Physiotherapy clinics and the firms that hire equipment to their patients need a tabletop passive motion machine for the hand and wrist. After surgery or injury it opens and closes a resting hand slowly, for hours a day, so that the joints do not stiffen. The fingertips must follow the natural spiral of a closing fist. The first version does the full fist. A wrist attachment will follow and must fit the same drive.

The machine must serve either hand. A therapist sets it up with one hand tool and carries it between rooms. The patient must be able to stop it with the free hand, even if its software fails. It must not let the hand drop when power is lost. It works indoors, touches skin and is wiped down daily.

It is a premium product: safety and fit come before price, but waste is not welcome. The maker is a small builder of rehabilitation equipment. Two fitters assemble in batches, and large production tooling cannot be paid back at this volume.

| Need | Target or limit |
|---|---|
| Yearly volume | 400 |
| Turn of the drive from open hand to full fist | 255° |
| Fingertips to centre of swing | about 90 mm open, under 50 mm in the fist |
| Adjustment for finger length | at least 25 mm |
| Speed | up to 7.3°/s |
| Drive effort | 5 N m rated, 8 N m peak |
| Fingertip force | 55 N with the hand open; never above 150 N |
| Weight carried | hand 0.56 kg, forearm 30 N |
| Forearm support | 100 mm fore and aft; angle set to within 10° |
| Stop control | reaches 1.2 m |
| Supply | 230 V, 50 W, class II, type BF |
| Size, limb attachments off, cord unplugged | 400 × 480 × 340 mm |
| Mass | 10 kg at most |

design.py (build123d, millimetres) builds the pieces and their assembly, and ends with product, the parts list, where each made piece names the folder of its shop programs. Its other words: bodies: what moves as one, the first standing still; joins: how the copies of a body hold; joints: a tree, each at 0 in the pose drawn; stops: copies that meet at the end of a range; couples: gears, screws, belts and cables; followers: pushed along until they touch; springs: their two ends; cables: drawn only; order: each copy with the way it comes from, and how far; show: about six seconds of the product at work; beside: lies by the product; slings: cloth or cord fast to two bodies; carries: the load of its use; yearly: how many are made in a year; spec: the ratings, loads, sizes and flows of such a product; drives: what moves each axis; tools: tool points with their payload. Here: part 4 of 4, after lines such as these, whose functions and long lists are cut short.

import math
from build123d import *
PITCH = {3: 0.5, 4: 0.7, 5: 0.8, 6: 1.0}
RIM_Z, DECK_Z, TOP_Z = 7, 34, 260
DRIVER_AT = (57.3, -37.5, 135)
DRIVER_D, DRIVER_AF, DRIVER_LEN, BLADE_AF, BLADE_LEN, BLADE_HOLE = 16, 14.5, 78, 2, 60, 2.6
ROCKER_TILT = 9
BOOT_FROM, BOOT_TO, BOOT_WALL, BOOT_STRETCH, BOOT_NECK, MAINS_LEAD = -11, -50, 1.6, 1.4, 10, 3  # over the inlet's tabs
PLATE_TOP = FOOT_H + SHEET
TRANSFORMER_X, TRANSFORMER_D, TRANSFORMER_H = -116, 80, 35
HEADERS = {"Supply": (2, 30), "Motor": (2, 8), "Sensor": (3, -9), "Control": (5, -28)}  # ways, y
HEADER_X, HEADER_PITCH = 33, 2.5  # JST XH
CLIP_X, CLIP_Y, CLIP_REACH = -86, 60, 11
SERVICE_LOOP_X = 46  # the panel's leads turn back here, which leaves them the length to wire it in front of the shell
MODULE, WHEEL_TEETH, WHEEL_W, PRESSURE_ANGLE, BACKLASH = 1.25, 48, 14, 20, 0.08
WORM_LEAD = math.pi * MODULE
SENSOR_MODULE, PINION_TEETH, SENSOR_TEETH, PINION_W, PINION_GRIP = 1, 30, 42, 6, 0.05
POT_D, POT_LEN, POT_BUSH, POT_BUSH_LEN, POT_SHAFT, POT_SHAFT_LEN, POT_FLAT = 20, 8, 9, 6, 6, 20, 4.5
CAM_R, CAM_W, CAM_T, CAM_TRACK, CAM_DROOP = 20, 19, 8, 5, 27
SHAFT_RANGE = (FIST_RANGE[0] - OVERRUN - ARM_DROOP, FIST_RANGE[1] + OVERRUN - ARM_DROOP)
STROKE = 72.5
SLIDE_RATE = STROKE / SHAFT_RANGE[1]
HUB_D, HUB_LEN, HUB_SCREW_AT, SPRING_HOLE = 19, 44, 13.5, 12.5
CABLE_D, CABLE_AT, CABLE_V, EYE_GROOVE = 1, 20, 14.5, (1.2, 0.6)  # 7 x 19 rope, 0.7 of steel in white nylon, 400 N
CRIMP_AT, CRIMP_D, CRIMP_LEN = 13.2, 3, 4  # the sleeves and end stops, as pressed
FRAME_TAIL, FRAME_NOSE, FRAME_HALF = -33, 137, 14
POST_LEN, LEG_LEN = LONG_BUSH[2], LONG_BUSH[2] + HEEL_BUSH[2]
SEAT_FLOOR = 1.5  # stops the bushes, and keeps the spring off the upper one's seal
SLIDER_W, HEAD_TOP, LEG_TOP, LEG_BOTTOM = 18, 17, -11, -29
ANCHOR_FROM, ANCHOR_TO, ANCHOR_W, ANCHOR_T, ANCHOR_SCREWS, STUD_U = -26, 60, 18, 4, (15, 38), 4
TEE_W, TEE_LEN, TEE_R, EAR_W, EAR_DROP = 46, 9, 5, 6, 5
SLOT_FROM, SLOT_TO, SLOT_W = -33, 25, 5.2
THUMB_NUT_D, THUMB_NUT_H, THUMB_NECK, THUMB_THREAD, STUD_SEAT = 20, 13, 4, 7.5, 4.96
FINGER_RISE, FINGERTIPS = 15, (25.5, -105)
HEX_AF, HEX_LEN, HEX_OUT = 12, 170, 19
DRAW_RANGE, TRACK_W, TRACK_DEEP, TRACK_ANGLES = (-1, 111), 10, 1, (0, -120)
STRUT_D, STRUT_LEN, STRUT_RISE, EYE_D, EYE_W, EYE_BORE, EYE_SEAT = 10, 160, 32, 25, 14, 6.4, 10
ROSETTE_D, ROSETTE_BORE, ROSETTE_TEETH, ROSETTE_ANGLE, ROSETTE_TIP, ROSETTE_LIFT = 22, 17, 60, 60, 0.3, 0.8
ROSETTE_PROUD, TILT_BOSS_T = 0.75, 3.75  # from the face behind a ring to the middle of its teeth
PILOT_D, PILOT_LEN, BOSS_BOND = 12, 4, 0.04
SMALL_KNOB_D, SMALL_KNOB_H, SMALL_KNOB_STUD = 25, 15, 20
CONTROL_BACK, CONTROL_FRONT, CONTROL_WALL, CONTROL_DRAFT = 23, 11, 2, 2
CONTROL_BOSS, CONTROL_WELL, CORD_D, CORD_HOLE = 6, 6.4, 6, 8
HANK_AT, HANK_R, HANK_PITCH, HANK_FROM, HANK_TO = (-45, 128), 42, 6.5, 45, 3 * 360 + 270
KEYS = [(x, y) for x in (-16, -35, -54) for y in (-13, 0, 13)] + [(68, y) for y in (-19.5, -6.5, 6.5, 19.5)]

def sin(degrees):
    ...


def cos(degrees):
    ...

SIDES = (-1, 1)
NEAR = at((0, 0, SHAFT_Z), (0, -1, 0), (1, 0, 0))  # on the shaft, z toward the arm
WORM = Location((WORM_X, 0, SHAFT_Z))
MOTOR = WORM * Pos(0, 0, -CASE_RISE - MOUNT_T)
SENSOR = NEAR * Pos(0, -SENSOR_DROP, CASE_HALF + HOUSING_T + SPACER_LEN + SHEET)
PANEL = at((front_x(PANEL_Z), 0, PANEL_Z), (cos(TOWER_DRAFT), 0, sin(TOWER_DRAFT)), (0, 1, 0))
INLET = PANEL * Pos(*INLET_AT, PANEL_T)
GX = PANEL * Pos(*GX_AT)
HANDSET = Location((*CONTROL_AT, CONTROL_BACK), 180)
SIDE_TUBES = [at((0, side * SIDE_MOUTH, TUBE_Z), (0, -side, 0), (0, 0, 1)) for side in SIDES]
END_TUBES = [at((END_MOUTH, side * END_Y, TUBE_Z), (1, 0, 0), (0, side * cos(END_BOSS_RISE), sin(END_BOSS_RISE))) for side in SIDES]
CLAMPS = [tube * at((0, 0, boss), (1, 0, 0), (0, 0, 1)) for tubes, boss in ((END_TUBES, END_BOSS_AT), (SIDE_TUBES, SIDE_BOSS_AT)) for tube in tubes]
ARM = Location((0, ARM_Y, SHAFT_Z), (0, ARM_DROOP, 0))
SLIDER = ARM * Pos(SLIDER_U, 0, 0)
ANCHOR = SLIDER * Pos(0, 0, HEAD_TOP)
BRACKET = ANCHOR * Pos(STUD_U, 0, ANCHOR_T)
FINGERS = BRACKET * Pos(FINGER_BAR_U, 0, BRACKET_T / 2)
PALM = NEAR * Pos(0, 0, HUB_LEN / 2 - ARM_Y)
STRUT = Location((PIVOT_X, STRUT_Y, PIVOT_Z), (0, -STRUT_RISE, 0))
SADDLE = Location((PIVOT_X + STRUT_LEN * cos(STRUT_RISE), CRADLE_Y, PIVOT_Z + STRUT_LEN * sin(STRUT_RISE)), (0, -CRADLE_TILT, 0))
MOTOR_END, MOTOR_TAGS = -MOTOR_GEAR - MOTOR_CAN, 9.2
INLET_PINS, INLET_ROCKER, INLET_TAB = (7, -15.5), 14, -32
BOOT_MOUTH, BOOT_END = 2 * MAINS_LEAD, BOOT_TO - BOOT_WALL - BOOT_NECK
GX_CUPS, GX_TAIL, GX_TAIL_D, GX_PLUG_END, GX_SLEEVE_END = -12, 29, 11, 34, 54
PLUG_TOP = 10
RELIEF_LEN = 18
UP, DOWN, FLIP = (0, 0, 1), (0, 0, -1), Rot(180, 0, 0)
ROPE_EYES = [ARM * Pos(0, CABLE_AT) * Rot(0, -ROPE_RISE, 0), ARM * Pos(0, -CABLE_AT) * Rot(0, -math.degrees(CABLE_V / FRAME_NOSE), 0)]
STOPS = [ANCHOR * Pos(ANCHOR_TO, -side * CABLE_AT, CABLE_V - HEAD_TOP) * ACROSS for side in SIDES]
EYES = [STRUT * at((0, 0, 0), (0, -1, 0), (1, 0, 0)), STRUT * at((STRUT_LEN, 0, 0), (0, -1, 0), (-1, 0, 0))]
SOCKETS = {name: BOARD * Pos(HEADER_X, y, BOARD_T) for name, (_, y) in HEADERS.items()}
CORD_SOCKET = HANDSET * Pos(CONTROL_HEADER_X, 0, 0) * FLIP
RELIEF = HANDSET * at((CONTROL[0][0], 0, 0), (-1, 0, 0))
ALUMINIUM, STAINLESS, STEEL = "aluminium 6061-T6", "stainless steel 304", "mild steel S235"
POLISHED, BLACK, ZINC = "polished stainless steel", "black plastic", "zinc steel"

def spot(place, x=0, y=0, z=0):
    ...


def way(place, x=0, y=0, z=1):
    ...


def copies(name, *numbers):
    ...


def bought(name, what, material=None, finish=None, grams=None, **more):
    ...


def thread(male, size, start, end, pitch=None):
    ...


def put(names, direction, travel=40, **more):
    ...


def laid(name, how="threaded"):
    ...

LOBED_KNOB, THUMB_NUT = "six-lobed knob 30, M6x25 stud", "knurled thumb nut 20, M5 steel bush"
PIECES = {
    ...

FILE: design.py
    **bought("Round knob", "fluted knob 25, M6x20 steel stud", "steel", BLACK, 11, threads=[thread(True, 6, (0, 0, 0), (0, 0, -SMALL_KNOB_STUD))]),
    **bought("Thumb nut", THUMB_NUT, "pa6", BLACK, 2), **bought("Thumb nut bush", THUMB_NUT, ZINC, "nickel", 5, threads=[thread(False, 5, (0, 0, 0), (0, 0, THUMB_THREAD))]),
    **bought("Glove", "stretch glove with two thumb openings, for either hand, size M", "fabric", "#1d1d20 fabric", 25),
    **bought("Driver grip", "hex driver 2 mm", "PP", "#e23b2e plastic", 11), **bought("Driver blade", "hex driver 2 mm", "steel", "steel", 2.4),
    **bought("Finger ring", "ORING 5x3.5", "silicone", "#f0593c rubber"), **bought("Palm ring", "ORING 5x3.5", "silicone", "#f0593c rubber"),
    **bought("Palm sleeve", "foam tube 6 x 16, cut to 67", "foam", "#26262a rubber", 1.5),
    **bought("Crimp sleeve", "crimp sleeve for an eye in 1 mm wire rope", "copper", "nickel", 0.13),
    **bought("Cable stop", "crimp end stop for 1 mm wire rope", "copper", "nickel", 0.2),
    **bought("Pad piping", "fabric piping 7 mm, by the metre", "fabric", "#4fc3e4 fabric", 6),
    **bought("Strap piping", "fabric piping 5 mm, by the metre", "fabric", "#35b4d8 fabric", 6),
    **bought("Strap loop", "welded wire loop 45 x 15 x 3", STAINLESS, "chrome", 6.5),
    **bought("Buckle socket", "side-release buckle for 20 mm webbing", "pom", BLACK, 2.1), **bought("Buckle plug", "side-release buckle for 20 mm webbing", "pom", BLACK, 1.9),
}

PALM_BUSHES, SLIDER_BUSHES = ["Palm front bush-1", "Palm rear bush-1"], [*copies("Long slider bush", 2), "Slider bush-1"]
BODIES = {
    "frame": [],
    "arm": ["Quill-1", "Quill pin-1", "Worm wheel-1", "Wheel key-1", "Wheel circlip-1", "Guide bush-1", "Sensor pinion-1", *copies("Main bearing inner", 2),
            "Output shaft-1", "Shaft key-1", *copies("End key", 2), *copies("Shaft circlip", 2), *copies("Hub spacer", 2), "Arm hub-1", *copies("Hub screw", 2),
            *copies("Side bar", 2), *copies("End plate", 2), *copies("Guide rod", 2), *copies("Rod screw", 4), "Spring-1", "Crimp sleeve-2",
            "Palm collar-1", *PALM_BUSHES],
    "worm": ["Worm-1", *copies("Worm bearing inner", 2), "Drive dog-1", "Dog screw-1", "Motor shaft-1"],
    "sensor": ["Sensor gear-1", "Gear screw-1", "Potentiometer shaft-1"],
    "slider": ["Slider-1", *SLIDER_BUSHES, "Anchor plate-1", *copies("Anchor screw", 2), "Stud-1", "Thumb nut-1", "Thumb nut bush-1", "Cable stop-2"],
    "rope end": ["Cable stop-1"],
    "bracket": ["Bracket-1", "Finger bar-1", "Finger bar screw-1", *copies("Finger ring", 2), *copies("Finger loop", 4)],
    "palm": ["Palm bar-1", "Palm snap ring-1", *copies("Strap holder", 2), *copies("Holder screw", 2), "Palm sleeve-1", "Palm ring-1", "Palm strap-1", "Palm tab-1", "Glove-1"],
    "sliding bar": ["Sliding bar-1", "Pivot lug-1", "Swivel boss-1"],
    "swivel knob": ["Round knob-1"],
    "strut": ["Strut-1", *copies("Strut eye", 2)],
    "cradle": ["Saddle-1", "Tilt boss-1", "Cradle-1", *copies("Cradle screw", 2), "Pad-1", "Pad piping-1",
               "Forearm strap-1", "Strap piping-1", "Strap tab-1", "Loop tab-1", "Strap loop-1"],
    "tilt knob": ["Round knob-2"],
    "rocker": ["Mains rocker-1"],
    "driver": ["Driver grip-1", "Driver blade-1"],
}

TUBES = copies("End socket", 2) + copies("Side socket", 2)
CONNECTORS = [(f"{name} header-1", f"{name} plug-1") for name in HEADERS]
JOINS = [
    *[[tube, "Base plate-1", "weld"] for tube in TUBES],  # MIG stitches
    *[[boss, tube, "weld"] for boss, tube in zip(copies("Clamp boss", 4), TUBES)],  # TIG
    *[[cap, tube, "weld"] for cap, tube in zip(copies("Socket cap", 2), copies("Side socket", 2))],  # TIG
    *[[name, "Base plate-1", "press"] for name in copies("Foot nut", 4) + copies("Hatch nut", 4) + copies("Chassis nut", 6)],
    *[[name, "Hatch-1", "press"] for name in copies("Standoff", 4)],
    ["Worm bearing inner-1", "Worm-1", "glue"], ["Worm bearing inner-2", "Worm-1", "press"],  # retaining compound on the upper journal
    *[[name, "Quill-1", "press"] for name in copies("Main bearing inner", 2) + ["Guide bush-1", "Sensor pinion-1", "Quill pin-1"]],
    *[[pin, "Sensor housing-1", "press"] for pin in copies("Stop pin", 2)],
    *[[key, "Output shaft-1", "press"] for key in copies("End key", 2)],  # P9 seats: pliers draw the keys, and the shaft then comes out
    *[[header, "Main board-1", "solder"] for header, _ in CONNECTORS],
    *[[plug, header, "press"] for header, plug in CONNECTORS],  # the plugs latch by friction and pull off
    *[[name, "Shell-1", "glue"] for name in copies("Fixing block", 6) + copies("Batten", 2)],  # solvent cement
    ["Mains inlet-1", "Panel-1", "snap"], ["Inlet boot-1", "Mains inlet-1", "press"], ["Cable tie-1", "Inlet boot-1", "tie"],
    ["Worm bearing outer-1", "Gearcase-1", "press"], ["Wheel circlip-1", "Quill-1", "snap"], *[[clip, "Output shaft-1", "snap"] for clip in copies("Shaft circlip", 2)],
    # TIG closes the frame at both ends, so that it bears the finger bar's twist; no bead lies between the bars, where the slider runs.
    *[[bar, name, "weld"] for bar in copies("Side bar", 2) for name in ("Arm hub-1", *copies("End plate", 2))],
    *[[bush, "Slider-1", "glue"] for bush in SLIDER_BUSHES],  # retaining compound
    # Retaining compound of medium strength makes the rods' ends rigid: they bow 0.2 with 55 N at the fingers.
    *[[rod, plate, "glue"] for rod in copies("Guide rod", 2) for plate in copies("End plate", 2)],
    ["Stud-1", "Anchor plate-1", "press"], *[[bush, "Palm collar-1", "press"] for bush in PALM_BUSHES], ["Palm snap ring-1", "Palm bar-1", "snap"],
    ["Palm strap-1", "Strap holder-1", "tie"],  # folded through the slot and stitched down
    ["Palm tab-1", "Palm strap-1", "sew"], *[[loop, "Glove-1", "sew"] for loop in copies("Finger loop", 4)],
    *[[loop, "Finger bar-1", "linked"] for loop in copies("Finger loop", 4)],  # the bar is threaded through them, and its two rings keep them on
    *[[ring, "Finger bar-1", "press"] for ring in copies("Finger ring", 2)], ["Palm ring-1", "Palm bar-1", "press"], ["Palm sleeve-1", "Palm bar-1", "press"],
    ["Pivot lug-1", "Sliding bar-1", "weld"], *[[eye, "Strut-1", "weld"] for eye in copies("Strut eye", 2)],  # TIG
    ["Swivel boss-1", "Pivot lug-1", "weld"],  # TIG
    ["Tilt boss-1", "Saddle-1", "glue"],  # retaining compound
    ["Pad-1", "Cradle-1", "glue"], ["Forearm strap-1", "Cradle-1", "glue"],  # they peel off hook tape that is stuck to the cradle
    ["Pad piping-1", "Pad-1", "sew"], *[[name, "Forearm strap-1", "sew"] for name in ("Strap piping-1", "Strap tab-1", "Loop tab-1")],
    ["Loop tab-1", "Strap loop-1", "tie"],  # folded round the loop's bar and stitched down
    ["Overlay-1", "Control front-1", "glue"], ["Display-1", "Control board-1", "solder"], ["Cord header-1", "Control board-1", "solder"],
    ["Cord housing-1", "Cord header-1", "press"],  # a plug like those of the main board
    *[["Keeper strap-1", half, "sew"] for half in ("Buckle socket-1", "Buckle plug-1")],
    ["Keeper strap-1", "Shell-1", "tie"],  # only threaded through the two slots in the pocket's floor, and kept there by its buckle
]

PLUS_Y, MINUS_Y = (0, 1, 0), (0, -1, 0)
OUTWARD, INWARD, ABOVE, BELOW = way(ARM, 1, 0, 0), way(ARM, -1, 0, 0), way(ARM), way(ARM, z=-1)
KNOB_TURNS = [0, 360 * (SMALL_KNOB_STUD - EYE_W - ROSETTE_PROUD + PILOT_LEN) / PITCH[6]]
JOINTS = [
    {"name": "shaft", "type": "hinge", "on": "frame", "moves": "arm", "at": spot(NEAR), "axis": PLUS_Y, "range": SHAFT_RANGE},
    {"name": "worm", "type": "hinge", "on": "frame", "moves": "worm", "at": spot(WORM), "axis": UP},
    {"name": "sensor", "type": "hinge", "on": "frame", "moves": "sensor", "at": spot(SENSOR), "axis": PLUS_Y},
    # The cam draws the inner rope's end stop in, and the spring makes the slider follow it back as far as the nose plate.
    {"name": "rope", "type": "slide", "on": "arm", "moves": "rope end", "at": spot(STOPS[0]), "axis": INWARD, "range": [angle * SLIDE_RATE for angle in SHAFT_RANGE]},
    {"name": "slide", "type": "slide", "on": "arm", "moves": "slider", "at": spot(SLIDER), "axis": INWARD, "range": [0, STROKE]},
    # Fingers take the slot from its inner end to 10 outward; the rest of it is for the wrist's paddle.
    {"name": "reach", "type": "slide", "on": "slider", "moves": "bracket", "at": spot(BRACKET), "axis": OUTWARD,
     "range": [2.5 - SLOT_TO, -2.5 - SLOT_FROM], "holds_by": ["Thumb nut bush-1", "Bracket-1"]},
    # The palm bar is a swing: it hangs in its bushes while the hub turns round it.
    {"name": "palm", "type": "hinge", "on": "arm", "moves": "palm", "at": spot(PALM), "axis": PLUS_Y, "holds_by": "hand"},
    {"name": "draw", "type": "slide", "on": "frame", "moves": "sliding bar", "at": spot(END_TUBES[0]), "axis": (-1, 0, 0),
     "range": DRAW_RANGE, "holds_by": ["Lobed knob stud-1", "Sliding bar-1"]},
    {"name": "swivel knob", "type": "screw", "on": "sliding bar", "moves": "swivel knob", "at": spot(EYES[0]), "axis": MINUS_Y, "pitch": PITCH[6],
     "range": KNOB_TURNS, "comes_out": True},
    {"name": "swivel", "type": "turn-slide", "on": "sliding bar", "moves": "strut", "at": spot(EYES[0]), "axis": MINUS_Y,
     "range": {"slide": [0, ROSETTE_LIFT], "turn": [-8, 128]}, "after": {"swivel knob": 360, "swivel.slide": ROSETTE_LIFT}, "holds_by": ["Swivel boss-1", "Strut eye-1"]},
    {"name": "tilt knob", "type": "screw", "on": "cradle", "moves": "tilt knob", "at": spot(EYES[1]), "axis": MINUS_Y, "pitch": PITCH[6],
     "range": KNOB_TURNS, "comes_out": True},
    {"name": "tilt", "type": "turn-slide", "on": "strut", "moves": "cradle", "at": spot(EYES[1]), "axis": PLUS_Y,
     "range": {"slide": [0, ROSETTE_LIFT], "turn": [-30, 88]}, "after": {"tilt knob": 360, "tilt.slide": ROSETTE_LIFT}, "holds_by": ["Tilt boss-1", "Strut eye-2"]},
    {"name": "mains switch", "type": "hinge", "on": "frame", "moves": "rocker", "at": spot(INLET, 0, INLET_ROCKER, 2), "axis": way(INLET, 0, 1, 0),
     "range": [0, 2 * ROCKER_TILT]},
    {"name": "stow", "type": "turn-slide", "on": "frame", "moves": "driver", "at": DRIVER_AT, "axis": UP, "range": [0, BLADE_LEN + 10], "loose": True},
]


def lead(diameter, finish, *points):
    """A cable on the frame through (place, heading) points."""
    return {"d": diameter, "finish": finish, "through": [["frame", list(point), list(heading)] for point, heading in points]}


def wire_rope(side, place, body, end):
    """An eye round the hub, closed by a sleeve, and the run out to the anchor plate's ear.

    The inner rope lies on the cam and stays with it while the hub turns in its eye; the outer one idles until the arm goes on the other face.
    """
    eye, y, ends = HUB_D / 2 - EYE_GROOVE[1] + CABLE_D / 2, side * CABLE_AT, (CRIMP_AT - CRIMP_LEN / 2, CRIMP_AT + CRIMP_LEN / 2)
    loop = [[body, spot(place, eye * cos(angle), 0, eye * sin(angle)), way(place, -sin(angle), 0, cos(angle))] for angle in range(45, 316, 45)]
    return {"d": CABLE_D, "finish": "white plastic", "through": [
        *[[body, spot(place, u, 0, CABLE_D), way(place, -1, 0, 0)] for u in ends[::-1]], *loop,
        *[[body, spot(place, u), way(place, 1, 0, 0)] for u in (*ends, CAM_R)], ["arm", spot(place, 2 * CAM_R), way(place, 1, 0, 0)],
        ["slider", spot(ANCHOR, ANCHOR_TO - TEE_LEN, y, CABLE_V - HEAD_TOP), OUTWARD], [end, spot(ANCHOR, ANCHOR_TO + 2 * CRIMP_LEN, y, CABLE_V - HEAD_TOP), OUTWARD]]}


BACK, FORE, IN_PANEL, OUT_PANEL = (-1, 0, 0), (1, 0, 0), way(PANEL, z=-1), way(PANEL)
CLIP_Z, COIL_EDGE, COIL_Z = PLATE_TOP + 4.2, TRANSFORMER_D / 2, PLATE_TOP + TRANSFORMER_H / 2


def to_plug(name, y=0):
    return spot(SOCKETS[name], 0, y, PLUG_TOP), DOWN


def low_voltage(dy, dz):
    """The run along the plate and through the clip on the arm's side."""
    return [((x, dy - CLIP_Y, CLIP_Z + dz), BACK) for x in (-30, CLIP_X + 6, CLIP_X - 6, -135)]


def hank():
    """The cord's loose turns, from the top one down to the deck."""
    middle = Pos(*HANK_AT, DECK_Z + CORD_D / 2)
    return [(spot(middle, HANK_R * cos(angle), HANK_R * sin(angle), HANK_PITCH * (HANK_TO - angle) / 360),
             way(middle, -sin(angle), cos(angle), 0)) for angle in range(HANK_FROM, HANK_TO + 1, 45)]


# Rails and what hangs on them:
#   mains 230 V, 0.25 A: inlet, fuse T 500 mA, two-pole switch, transformer primary (brown and blue leads, double insulated, class II);
#     a boot covers the inlet's tabs and is tied shut on both leads, so one that comes off its tab stays inside; a clip grips them again
#   18 V ac, 2.7 A: transformer secondary to J1 (red leads); time-lag fuse F1 2 A, bridge and 2200 uF give the 24 V rail, 1.6 A (30 V unloaded on high mains)
#   5 V, 1 A: converter U1 (42 V at most) on the 24 V rail feeds the controller, memory, potentiometer and hand control
#   motor, 24 V, 0.19 A at rated torque: relay K1 and H-bridge U3 on J2, red and black leads; the worm locks itself, so no brake
#   force: the potentiometer sets U3's current limit through amplifier U5, from 0.27 A (8 N m) with the hand open to 0.13 A (2.3 N m) from 138
#     degrees on. While the hand opens the spring helps with up to 0.4 N m, and Q3 lowers the limit to 6.2 and 1.45 N m. Either way that is at most
#     90 N at the finger bar as it is set, and 125 at the shortest reach. Trimmers RV1 and RV2 take out each drive's idle current (0.073 A) and
#     slope; they are set on the open chassis, and the shell keeps the user from them. The empty arm then has 0.043 A in hand. The controller
#     can only lower the limit, and reverses when it is reached; without power the thumb nut frees the bar
#   angle: potentiometer to the controller's analogue input on J3, three-core lead
#   hand control: 5 V, ground, two serial lines and the run line on J4, five-core lead to the panel socket, then the cord
#   stop: the stop key clears a latch in the hand control, which holds the run line low until the start key is pressed; that, or a pulled cord,
#     opens K1 whatever either controller does
CABLES = [
    wire_rope(1, ROPE_EYES[0], "frame", "rope end"), wire_rope(-1, ROPE_EYES[1], "arm", "slider"),
    *[lead(2, colour, (spot(INLET, side * INLET_PINS[0], INLET_PINS[1], INLET_TAB), IN_PANEL), (spot(INLET, side * 5.5, -2.5, INLET_TAB - 13), UP),
           (spot(INLET, side * 4, INLET_ROCKER - 3.5, INLET_TAB), OUT_PANEL)) for side, colour in zip(SIDES, ("brown plastic", "blue plastic"))],
    *[lead(MAINS_LEAD, colour, (spot(INLET, side * 4, INLET_ROCKER + 3.5, INLET_TAB), IN_PANEL),
           *[(spot(INLET, side * MAINS_LEAD / 2, INLET_ROCKER, z), IN_PANEL) for z in (BOOT_TO + 2, BOOT_END)],
           ((-7, 20 + side * 2, 58), (0, 1, -1.2)), ((16, 42 + side * 2, 46), (1, 0.4, 0)), ((SERVICE_LOOP_X, 53 + side * 2, 31), (0, 0.3, -1)),
           *[((x, CLIP_Y + side * MAINS_LEAD / 2, CLIP_Z), BACK) for x in (25, -40, CLIP_X + 6, CLIP_X - 6)],
           ((TRANSFORMER_X + COIL_EDGE * sin(side * -3), COIL_EDGE * cos(3), COIL_Z), MINUS_Y)) for side, colour in zip(SIDES, ("brown plastic", "blue plastic"))],
    *[lead(1.8, "red plastic", ((TRANSFORMER_X - COIL_EDGE * cos(20), COIL_EDGE * sin(20) + side, COIL_Z + 5), (-1, 0.3, 0.3)),
           ((-171, 26 + side * 1.25, 45), (-1, 0.5, 0)), to_plug("Supply", side * HEADER_PITCH / 2)) for side in SIDES],
    *[lead(1.6, colour, (spot(MOTOR, 0, side * MOTOR_TAGS, MOTOR_END - 6), DOWN), ((-18, side * 4 - 6, 25 + side), FORE), ((6, -32 + side, 22 + side), MINUS_Y),
           *low_voltage(1.9, side * 0.85), ((-163, -25 + side, 44), (-0.3, 1, 0.3)), ((-172, 0 + side, 48), (-0.7, 1, 0)), to_plug("Motor", side * HEADER_PITCH / 2))
      for side, colour in zip(SIDES, ("red plastic", BLACK))],
    lead(2.4, "grey plastic", (spot(SENSOR, 0, -POT_D / 2 - 5, POT_LEN / 2), DOWN), ((0, -55, 60), DOWN), *low_voltage(-0.5, 1.6),
         ((-166, -30, 48), (-0.5, 1, 0.3)), to_plug("Sensor")),
    lead(3, "grey plastic", (spot(GX, 0, 0, GX_CUPS), IN_PANEL), ((8, -28, 74), (0, -0.4, -1)), ((26, -42, 52), (1, -0.3, -0.3)),
         ((SERVICE_LOOP_X, -53, 32), (0, -0.3, -1)), ((25, -CLIP_Y, CLIP_Z), BACK), *low_voltage(-0.6, -1.2),
         ((-170, -42, 47), (-0.6, 1, 0.2)), to_plug("Control")),
    lead(CORD_D, "black rubber", (spot(GX, 0, 0, GX_PLUG_END - 6), OUT_PANEL), (spot(GX, 0, 0, GX_SLEEVE_END), OUT_PANEL), ((139, 5, 90), (0, 1, -0.5)),
         ((92, 62, 66), (-1, 1, -0.2)), *hank(), ((40, 180, DECK_Z + CORD_D / 2), PLUS_Y),
         ((32, 228, 16), (-0.6, 1, -0.2)), (spot(RELIEF, z=RELIEF_LEN + 4), way(RELIEF, z=-1)),
         (spot(RELIEF, z=-CONTROL_WALL - 2.3), way(RELIEF, z=-1))),
    lead(1.6, "grey plastic", (spot(RELIEF, z=-CONTROL_WALL - 2.3), way(RELIEF, z=-1)), (spot(HANDSET, -71, 0, -8), way(HANDSET, z=-1)),
         (spot(HANDSET, -67, 0, -16), way(HANDSET, 1, 0, 0)), (spot(CORD_SOCKET, z=PLUG_TOP), way(HANDSET))),
]

ORDER = [
    {"put": ["Base plate-1"]},
    {"group": "sockets", "steps": [{"put": TUBES}, *[put(boss, way(clamp)) for boss, clamp in zip(copies("Clamp boss", 4), CLAMPS)],
                                   *[put(cap, way(tube)) for cap, tube in zip(copies("Socket cap", 2), SIDE_TUBES)]]},
    put("@sockets", UP),
    put(copies("Foot nut", 4) + copies("Hatch nut", 4), UP), put(copies("Chassis nut", 6), DOWN),
    put(copies("Foot", 4) + copies("Foot washer", 4), DOWN), put(copies("Foot screw", 4), DOWN),
    put("Upright-1", UP), put(copies("Toe screw", 4), UP),
    {"group": "drive", "steps": [
        {"put": ["Gearcase-1"]},
        put(["Worm bearing inner-1", "Worm bearing outer-1"], DOWN, 80),
        {"group": "wheel", "steps": [
            {"put": ["Quill-1"]}, put("Guide bush-1", PLUS_Y), put("Quill pin-1", OUTWARD), put("Sensor pinion-1", MINUS_Y), put("Wheel key-1", INWARD), put("Worm wheel-1", PLUS_Y, 70),
            put("Wheel circlip-1", PLUS_Y, 50), *[put([f"Main bearing inner-{i}", f"Main bearing outer-{i}"], end) for i, end in ((1, MINUS_Y), (2, PLUS_Y))]]},
        {"group": "stops", "steps": [{"put": ["Sensor housing-1"]}, put(copies("Stop pin", 2), PLUS_Y)]},
        put("Bearing housing-1", PLUS_Y), put(copies("Housing screw", 3, 4, 5, 6), PLUS_Y), put("@wheel", MINUS_Y, 80),
        put("@stops", MINUS_Y, 50), put(copies("Housing screw", 2), MINUS_Y),
        {"group": "worm", "steps": [{"put": ["Worm-1"]}, put(["Worm bearing inner-2", "Worm bearing outer-2"], DOWN)]},
        put("@worm", DOWN, 80, lead=round(WORM_LEAD, 3), at=spot(WORM)),
        {"group": "motor", "steps": [{"put": ["Motor gearbox-1", "Motor-1", "Motor shaft-1"]}, put("Drive dog-1", UP), put("Dog screw-1", FORE),
                                     put("Motor mount-1", UP), put(copies("Motor screw", 4), UP)]},
        put("@motor", DOWN), put(copies("Mount screw", 4), DOWN),
        {"group": "sensor", "steps": [{"put": ["Sensor plate-1"]}, put(["Potentiometer-1", "Potentiometer shaft-1"], MINUS_Y), put("Potentiometer nut-1", PLUS_Y),
                                      put("Sensor gear-1", PLUS_Y), put("Gear screw-1", DOWN)]},
        put("@sensor", DOWN, 60), put("Sensor spacer-1", BACK), put("Sensor spacer-2", FORE), put(copies("Sensor screw", 2), MINUS_Y)]},
    put("@drive", FORE, 110), put(copies("Case screw", 4), BACK),
    put("Transformer bolt-1", DOWN, 60),
    put(["Transformer-1", *copies("Transformer pad", 2), "Transformer disc-1"], UP, 60), put("Transformer nut-1", UP),
    {"group": "hatch", "steps": [
        {"put": ["Hatch-1"]}, put(copies("Standoff", 4), DOWN),
        {"group": "board", "steps": [{"put": ["Main board-1"]}, put([header for header, _ in CONNECTORS], UP)]},
        put("@board", UP), put(copies("Board screw", 4), UP)]},
    put("@hatch", DOWN, 60), put(copies("Hatch screw", 4), DOWN), put([plug for _, plug in CONNECTORS], UP),
    put(copies("Cable clip", 2), UP), put(copies("Clip screw", 2), UP),
    {"group": "housing", "steps": [
        {"put": ["Shell-1"]}, put(copies("Fixing block", 6), DOWN), put(copies("Batten", 2), IN_PANEL, 20), put("Yoke-1", DOWN, 270), put("Handle-1", UP),
        put(copies("Handle screw", 2), DOWN, 270), laid("Keeper strap-1")]},
    put("@housing", UP, 260), put(copies("Shell screw", 6), DOWN),
    {"group": "panel", "steps": [{"put": ["Panel-1"]}, put(["Mains inlet-1", "Mains rocker-1"], OUT_PANEL), put("Control socket-1", IN_PANEL), put("Socket nut-1", OUT_PANEL),
                                 put("Inlet boot-1", IN_PANEL), laid("Cable tie-1", "tied")]},
    put("@panel", OUT_PANEL, 70), put(copies("Panel screw", 4), OUT_PANEL),
    {"group": "shaft", "steps": [{"put": ["Output shaft-1"]}, put("Shaft key-1", INWARD)]},
    put("@shaft", MINUS_Y, 200),
    *[step for i, side, cam in ((1, MINUS_Y, "Cam-1"), (2, PLUS_Y, "Far cam-1")) for step in (
        put(f"Shaft circlip-{i}", side, 60), put(f"Hub spacer-{i}", side, 60), put(f"Flange-{i}", side, 60), put(copies("Flange screw", 3 * i - 2, 3 * i - 1, 3 * i), side, 50),
        put(f"End key-{i}", INWARD), put(cam, side), put(copies("Cam screw", 2 * i - 1, 2 * i), side))],
    {"group": "arm", "steps": [
        {"put": ["Arm hub-1"]}, put(copies("Side bar", 2), BELOW), put("End plate-1", INWARD), put("End plate-2", OUTWARD),
        {"put": ["Spring-1"], "path": [way(ARM, POST_LEN, 0, 0), way(ARM, z=40)]},
        {"group": "slider", "steps": [{"put": ["Slider-1"]}, put("Slider bush-1", OUTWARD, 80), put(copies("Long slider bush", 2), OUTWARD, 50)]},
        put("@slider", BELOW, 60), put(copies("Guide rod", 2), INWARD, 190), put(copies("Rod screw", 1, 3), BELOW), put(copies("Rod screw", 2, 4), ABOVE),
        {"group": "anchor", "steps": [{"put": ["Anchor plate-1"]}, put("Stud-1", BELOW)]},
        put("@anchor", ABOVE), put(copies("Anchor screw", 2), ABOVE), put(copies("Cable stop", 2), OUTWARD), put("Crimp sleeve-2", MINUS_Y)]},
    put("Crimp sleeve-1", ABOVE), put("@arm", MINUS_Y), put("Hub screw-1", ABOVE),
    {"group": "fingers", "steps": [{"put": ["Finger bar-1"]}, {"put": copies("Finger ring", 2), "along": "Finger bar-1"},
                                   put("Bracket-1", PLUS_Y), put("Finger bar screw-1", INWARD)]},
    put("@fingers", ABOVE), put(["Thumb nut-1", "Thumb nut bush-1"], ABOVE),
    {"group": "palm", "steps": [
        {"put": ["Palm bar-1"]}, *[put(name, PLUS_Y) for name in (*PALM_BUSHES, "Palm snap ring-1", "Palm collar-1")],  # a fork backs the flange
        put("Strap holder-1", MINUS_Y, 110), put("Palm sleeve-1", MINUS_Y, 110),
        put("Strap holder-2", MINUS_Y), put(copies("Holder screw", 2), DOWN), put("Palm ring-1", MINUS_Y), laid("Palm strap-1"), laid("Palm tab-1")]},
    put("@palm", MINUS_Y), put("Hub screw-2", ABOVE), laid("Glove-1"), *[laid(loop) for loop in copies("Finger loop", 4)],
    {"group": "sliding bar", "steps": [{"put": ["Sliding bar-1"]}, put("Pivot lug-1", UP), put("Swivel boss-1", UP)]},
    put("@sliding bar", BACK, HEX_LEN),
    *[put([f"Lobed knob-{i}", f"Lobed knob stud-{i}"], way(clamp)) for i, clamp in enumerate(CLAMPS, 1)],
    {"group": "strut", "steps": [{"put": ["Strut-1"]}, put("Strut eye-1", way(STRUT, -1, 0, 0)), put("Strut eye-2", way(STRUT, 1, 0, 0))]},
    {"put": ["@strut"], "path": [[0, -PILOT_LEN - 1, 0], [0, 0, 60]]}, put("Round knob-1", MINUS_Y),
    {"group": "cradle", "steps": [{"put": ["Saddle-1"]}, put("Tilt boss-1", MINUS_Y), put("Cradle-1", way(SADDLE)), put(copies("Cradle screw", 2), way(SADDLE)),
                                  {"group": "pad", "steps": [{"put": ["Pad-1"]}, laid("Pad piping-1")]}, put("@pad", way(SADDLE))]},
    {"put": ["@cradle"], "path": [[0, PILOT_LEN + 1, 0], [0, 0, 80]]}, put("Round knob-2", MINUS_Y),
    laid("Forearm strap-1", "wound"), laid("Strap piping-1"), laid("Strap tab-1", "wound"), put("Strap loop-1", UP), laid("Loop tab-1"),
    {"group": "hand control", "steps": [
        {"put": ["Control front-1"]}, put("Overlay-1", way(HANDSET)), put([*copies("Key", len(KEYS) - 1), "Stop key-1"], way(HANDSET, z=-1)),
        {"group": "control board", "steps": [{"put": ["Control board-1"]}, put("Display-1", way(HANDSET)), put("Cord header-1", way(HANDSET, z=-1))]},
        *[put(name, way(HANDSET, z=-1)) for name in ("@control board", "Cord housing-1", "Bend relief-1", "Control back-1", copies("Control screw", 6))]]},
    put("@hand control", way(HANDSET), 60), put(["Buckle socket-1", "Buckle plug-1"], way(HANDSET)),
    put(["Cord plug-1", "Cord plug ring-1", "Cord plug sleeve-1"], OUT_PANEL), put(["Driver grip-1", "Driver blade-1"], UP, 130), put("Right finger bar-1", UP),
]

product = {
    "name": "Hand and wrist passive motion machine",
    "yearly": 400,
    "pieces": PIECES,
    "bodies": BODIES,
    "joins": JOINS,
    "joints": JOINTS,
    "stops": [*[{"joint": "shaft", "at": end, "between": ["Quill pin-1", pin]} for end, pin in zip(SHAFT_RANGE, copies("Stop pin", 2))],
              {"joint": "draw", "at": DRAW_RANGE[1], "between": ["Sliding bar-1", "Lobed knob stud-1"]},
              {"joint": "slide", "at": 0, "between": ["Slider-1", "End plate-2"]},
              {"joint": "reach", "at": 2.5 - SLOT_TO, "between": ["Bracket-1", "Stud-1"]},
              {"joint": "reach", "at": -2.5 - SLOT_FROM, "between": ["Bracket-1", "Stud-1"]}],
    "couples": [{"follows": "worm", "drive": "shaft", "ratio": -WHEEL_TEETH, "between": ["Worm-1", "Worm wheel-1"]},
                {"follows": "sensor", "drive": "shaft", "ratio": -PINION_TEETH / SENSOR_TEETH, "between": ["Sensor gear-1", "Sensor pinion-1"]},
                {"follows": "rope", "drive": "shaft", "ratio": SLIDE_RATE, "cable": True}],
    "followers": [{"joint": "slide", "between": ["Anchor plate-1", "Cable stop-1"], "toward": -1}],
    "springs": [{"copy": "Spring-1", "from": ["arm", spot(ARM, FRAME_TAIL)], "to": ["slider", spot(SLIDER, -SEAT_FLOOR)]}],
    "slings": [["Glove-1", "palm", "bracket"]],
    "cables": CABLES,
    # Motor and gearing give 11.5 N m; the current limit ends that at 8 with the hand open, and lower as the fist closes or while it opens.
    "drives": [{"joint": "shaft", "by": ["Motor gearbox-1", "Motor shaft-1"], "rated": 5, "peak": 8, "speed": 7.3}],
    "tools": [{"on": "Finger bar-1", "at": spot(FINGERS, *FINGERTIPS, FINGER_RISE), "payload_kg": 0.56}],
    "carries": [{"on": ["Cradle-1"], "newtons": 30}],
    "beside": ["Right finger bar-1"],
    "order": ORDER,
    "show": [{"move": {"shaft": -55, "palm": 55}, "seconds": 1}, {"move": {"shaft": 190, "palm": -190}, "seconds": 3}, {"move": {"shaft": 0, "palm": 0}, "seconds": 2}],
    "spec": {"grams": 8000, "volts": 230, "watts": 50,
             "loads": [{"on": "Finger bar-1", "newtons": 55, "way": ABOVE, "at": spot(FINGERS, *FINGERTIPS, FINGER_RISE)}]},  # the rated torque at the fingertips
}
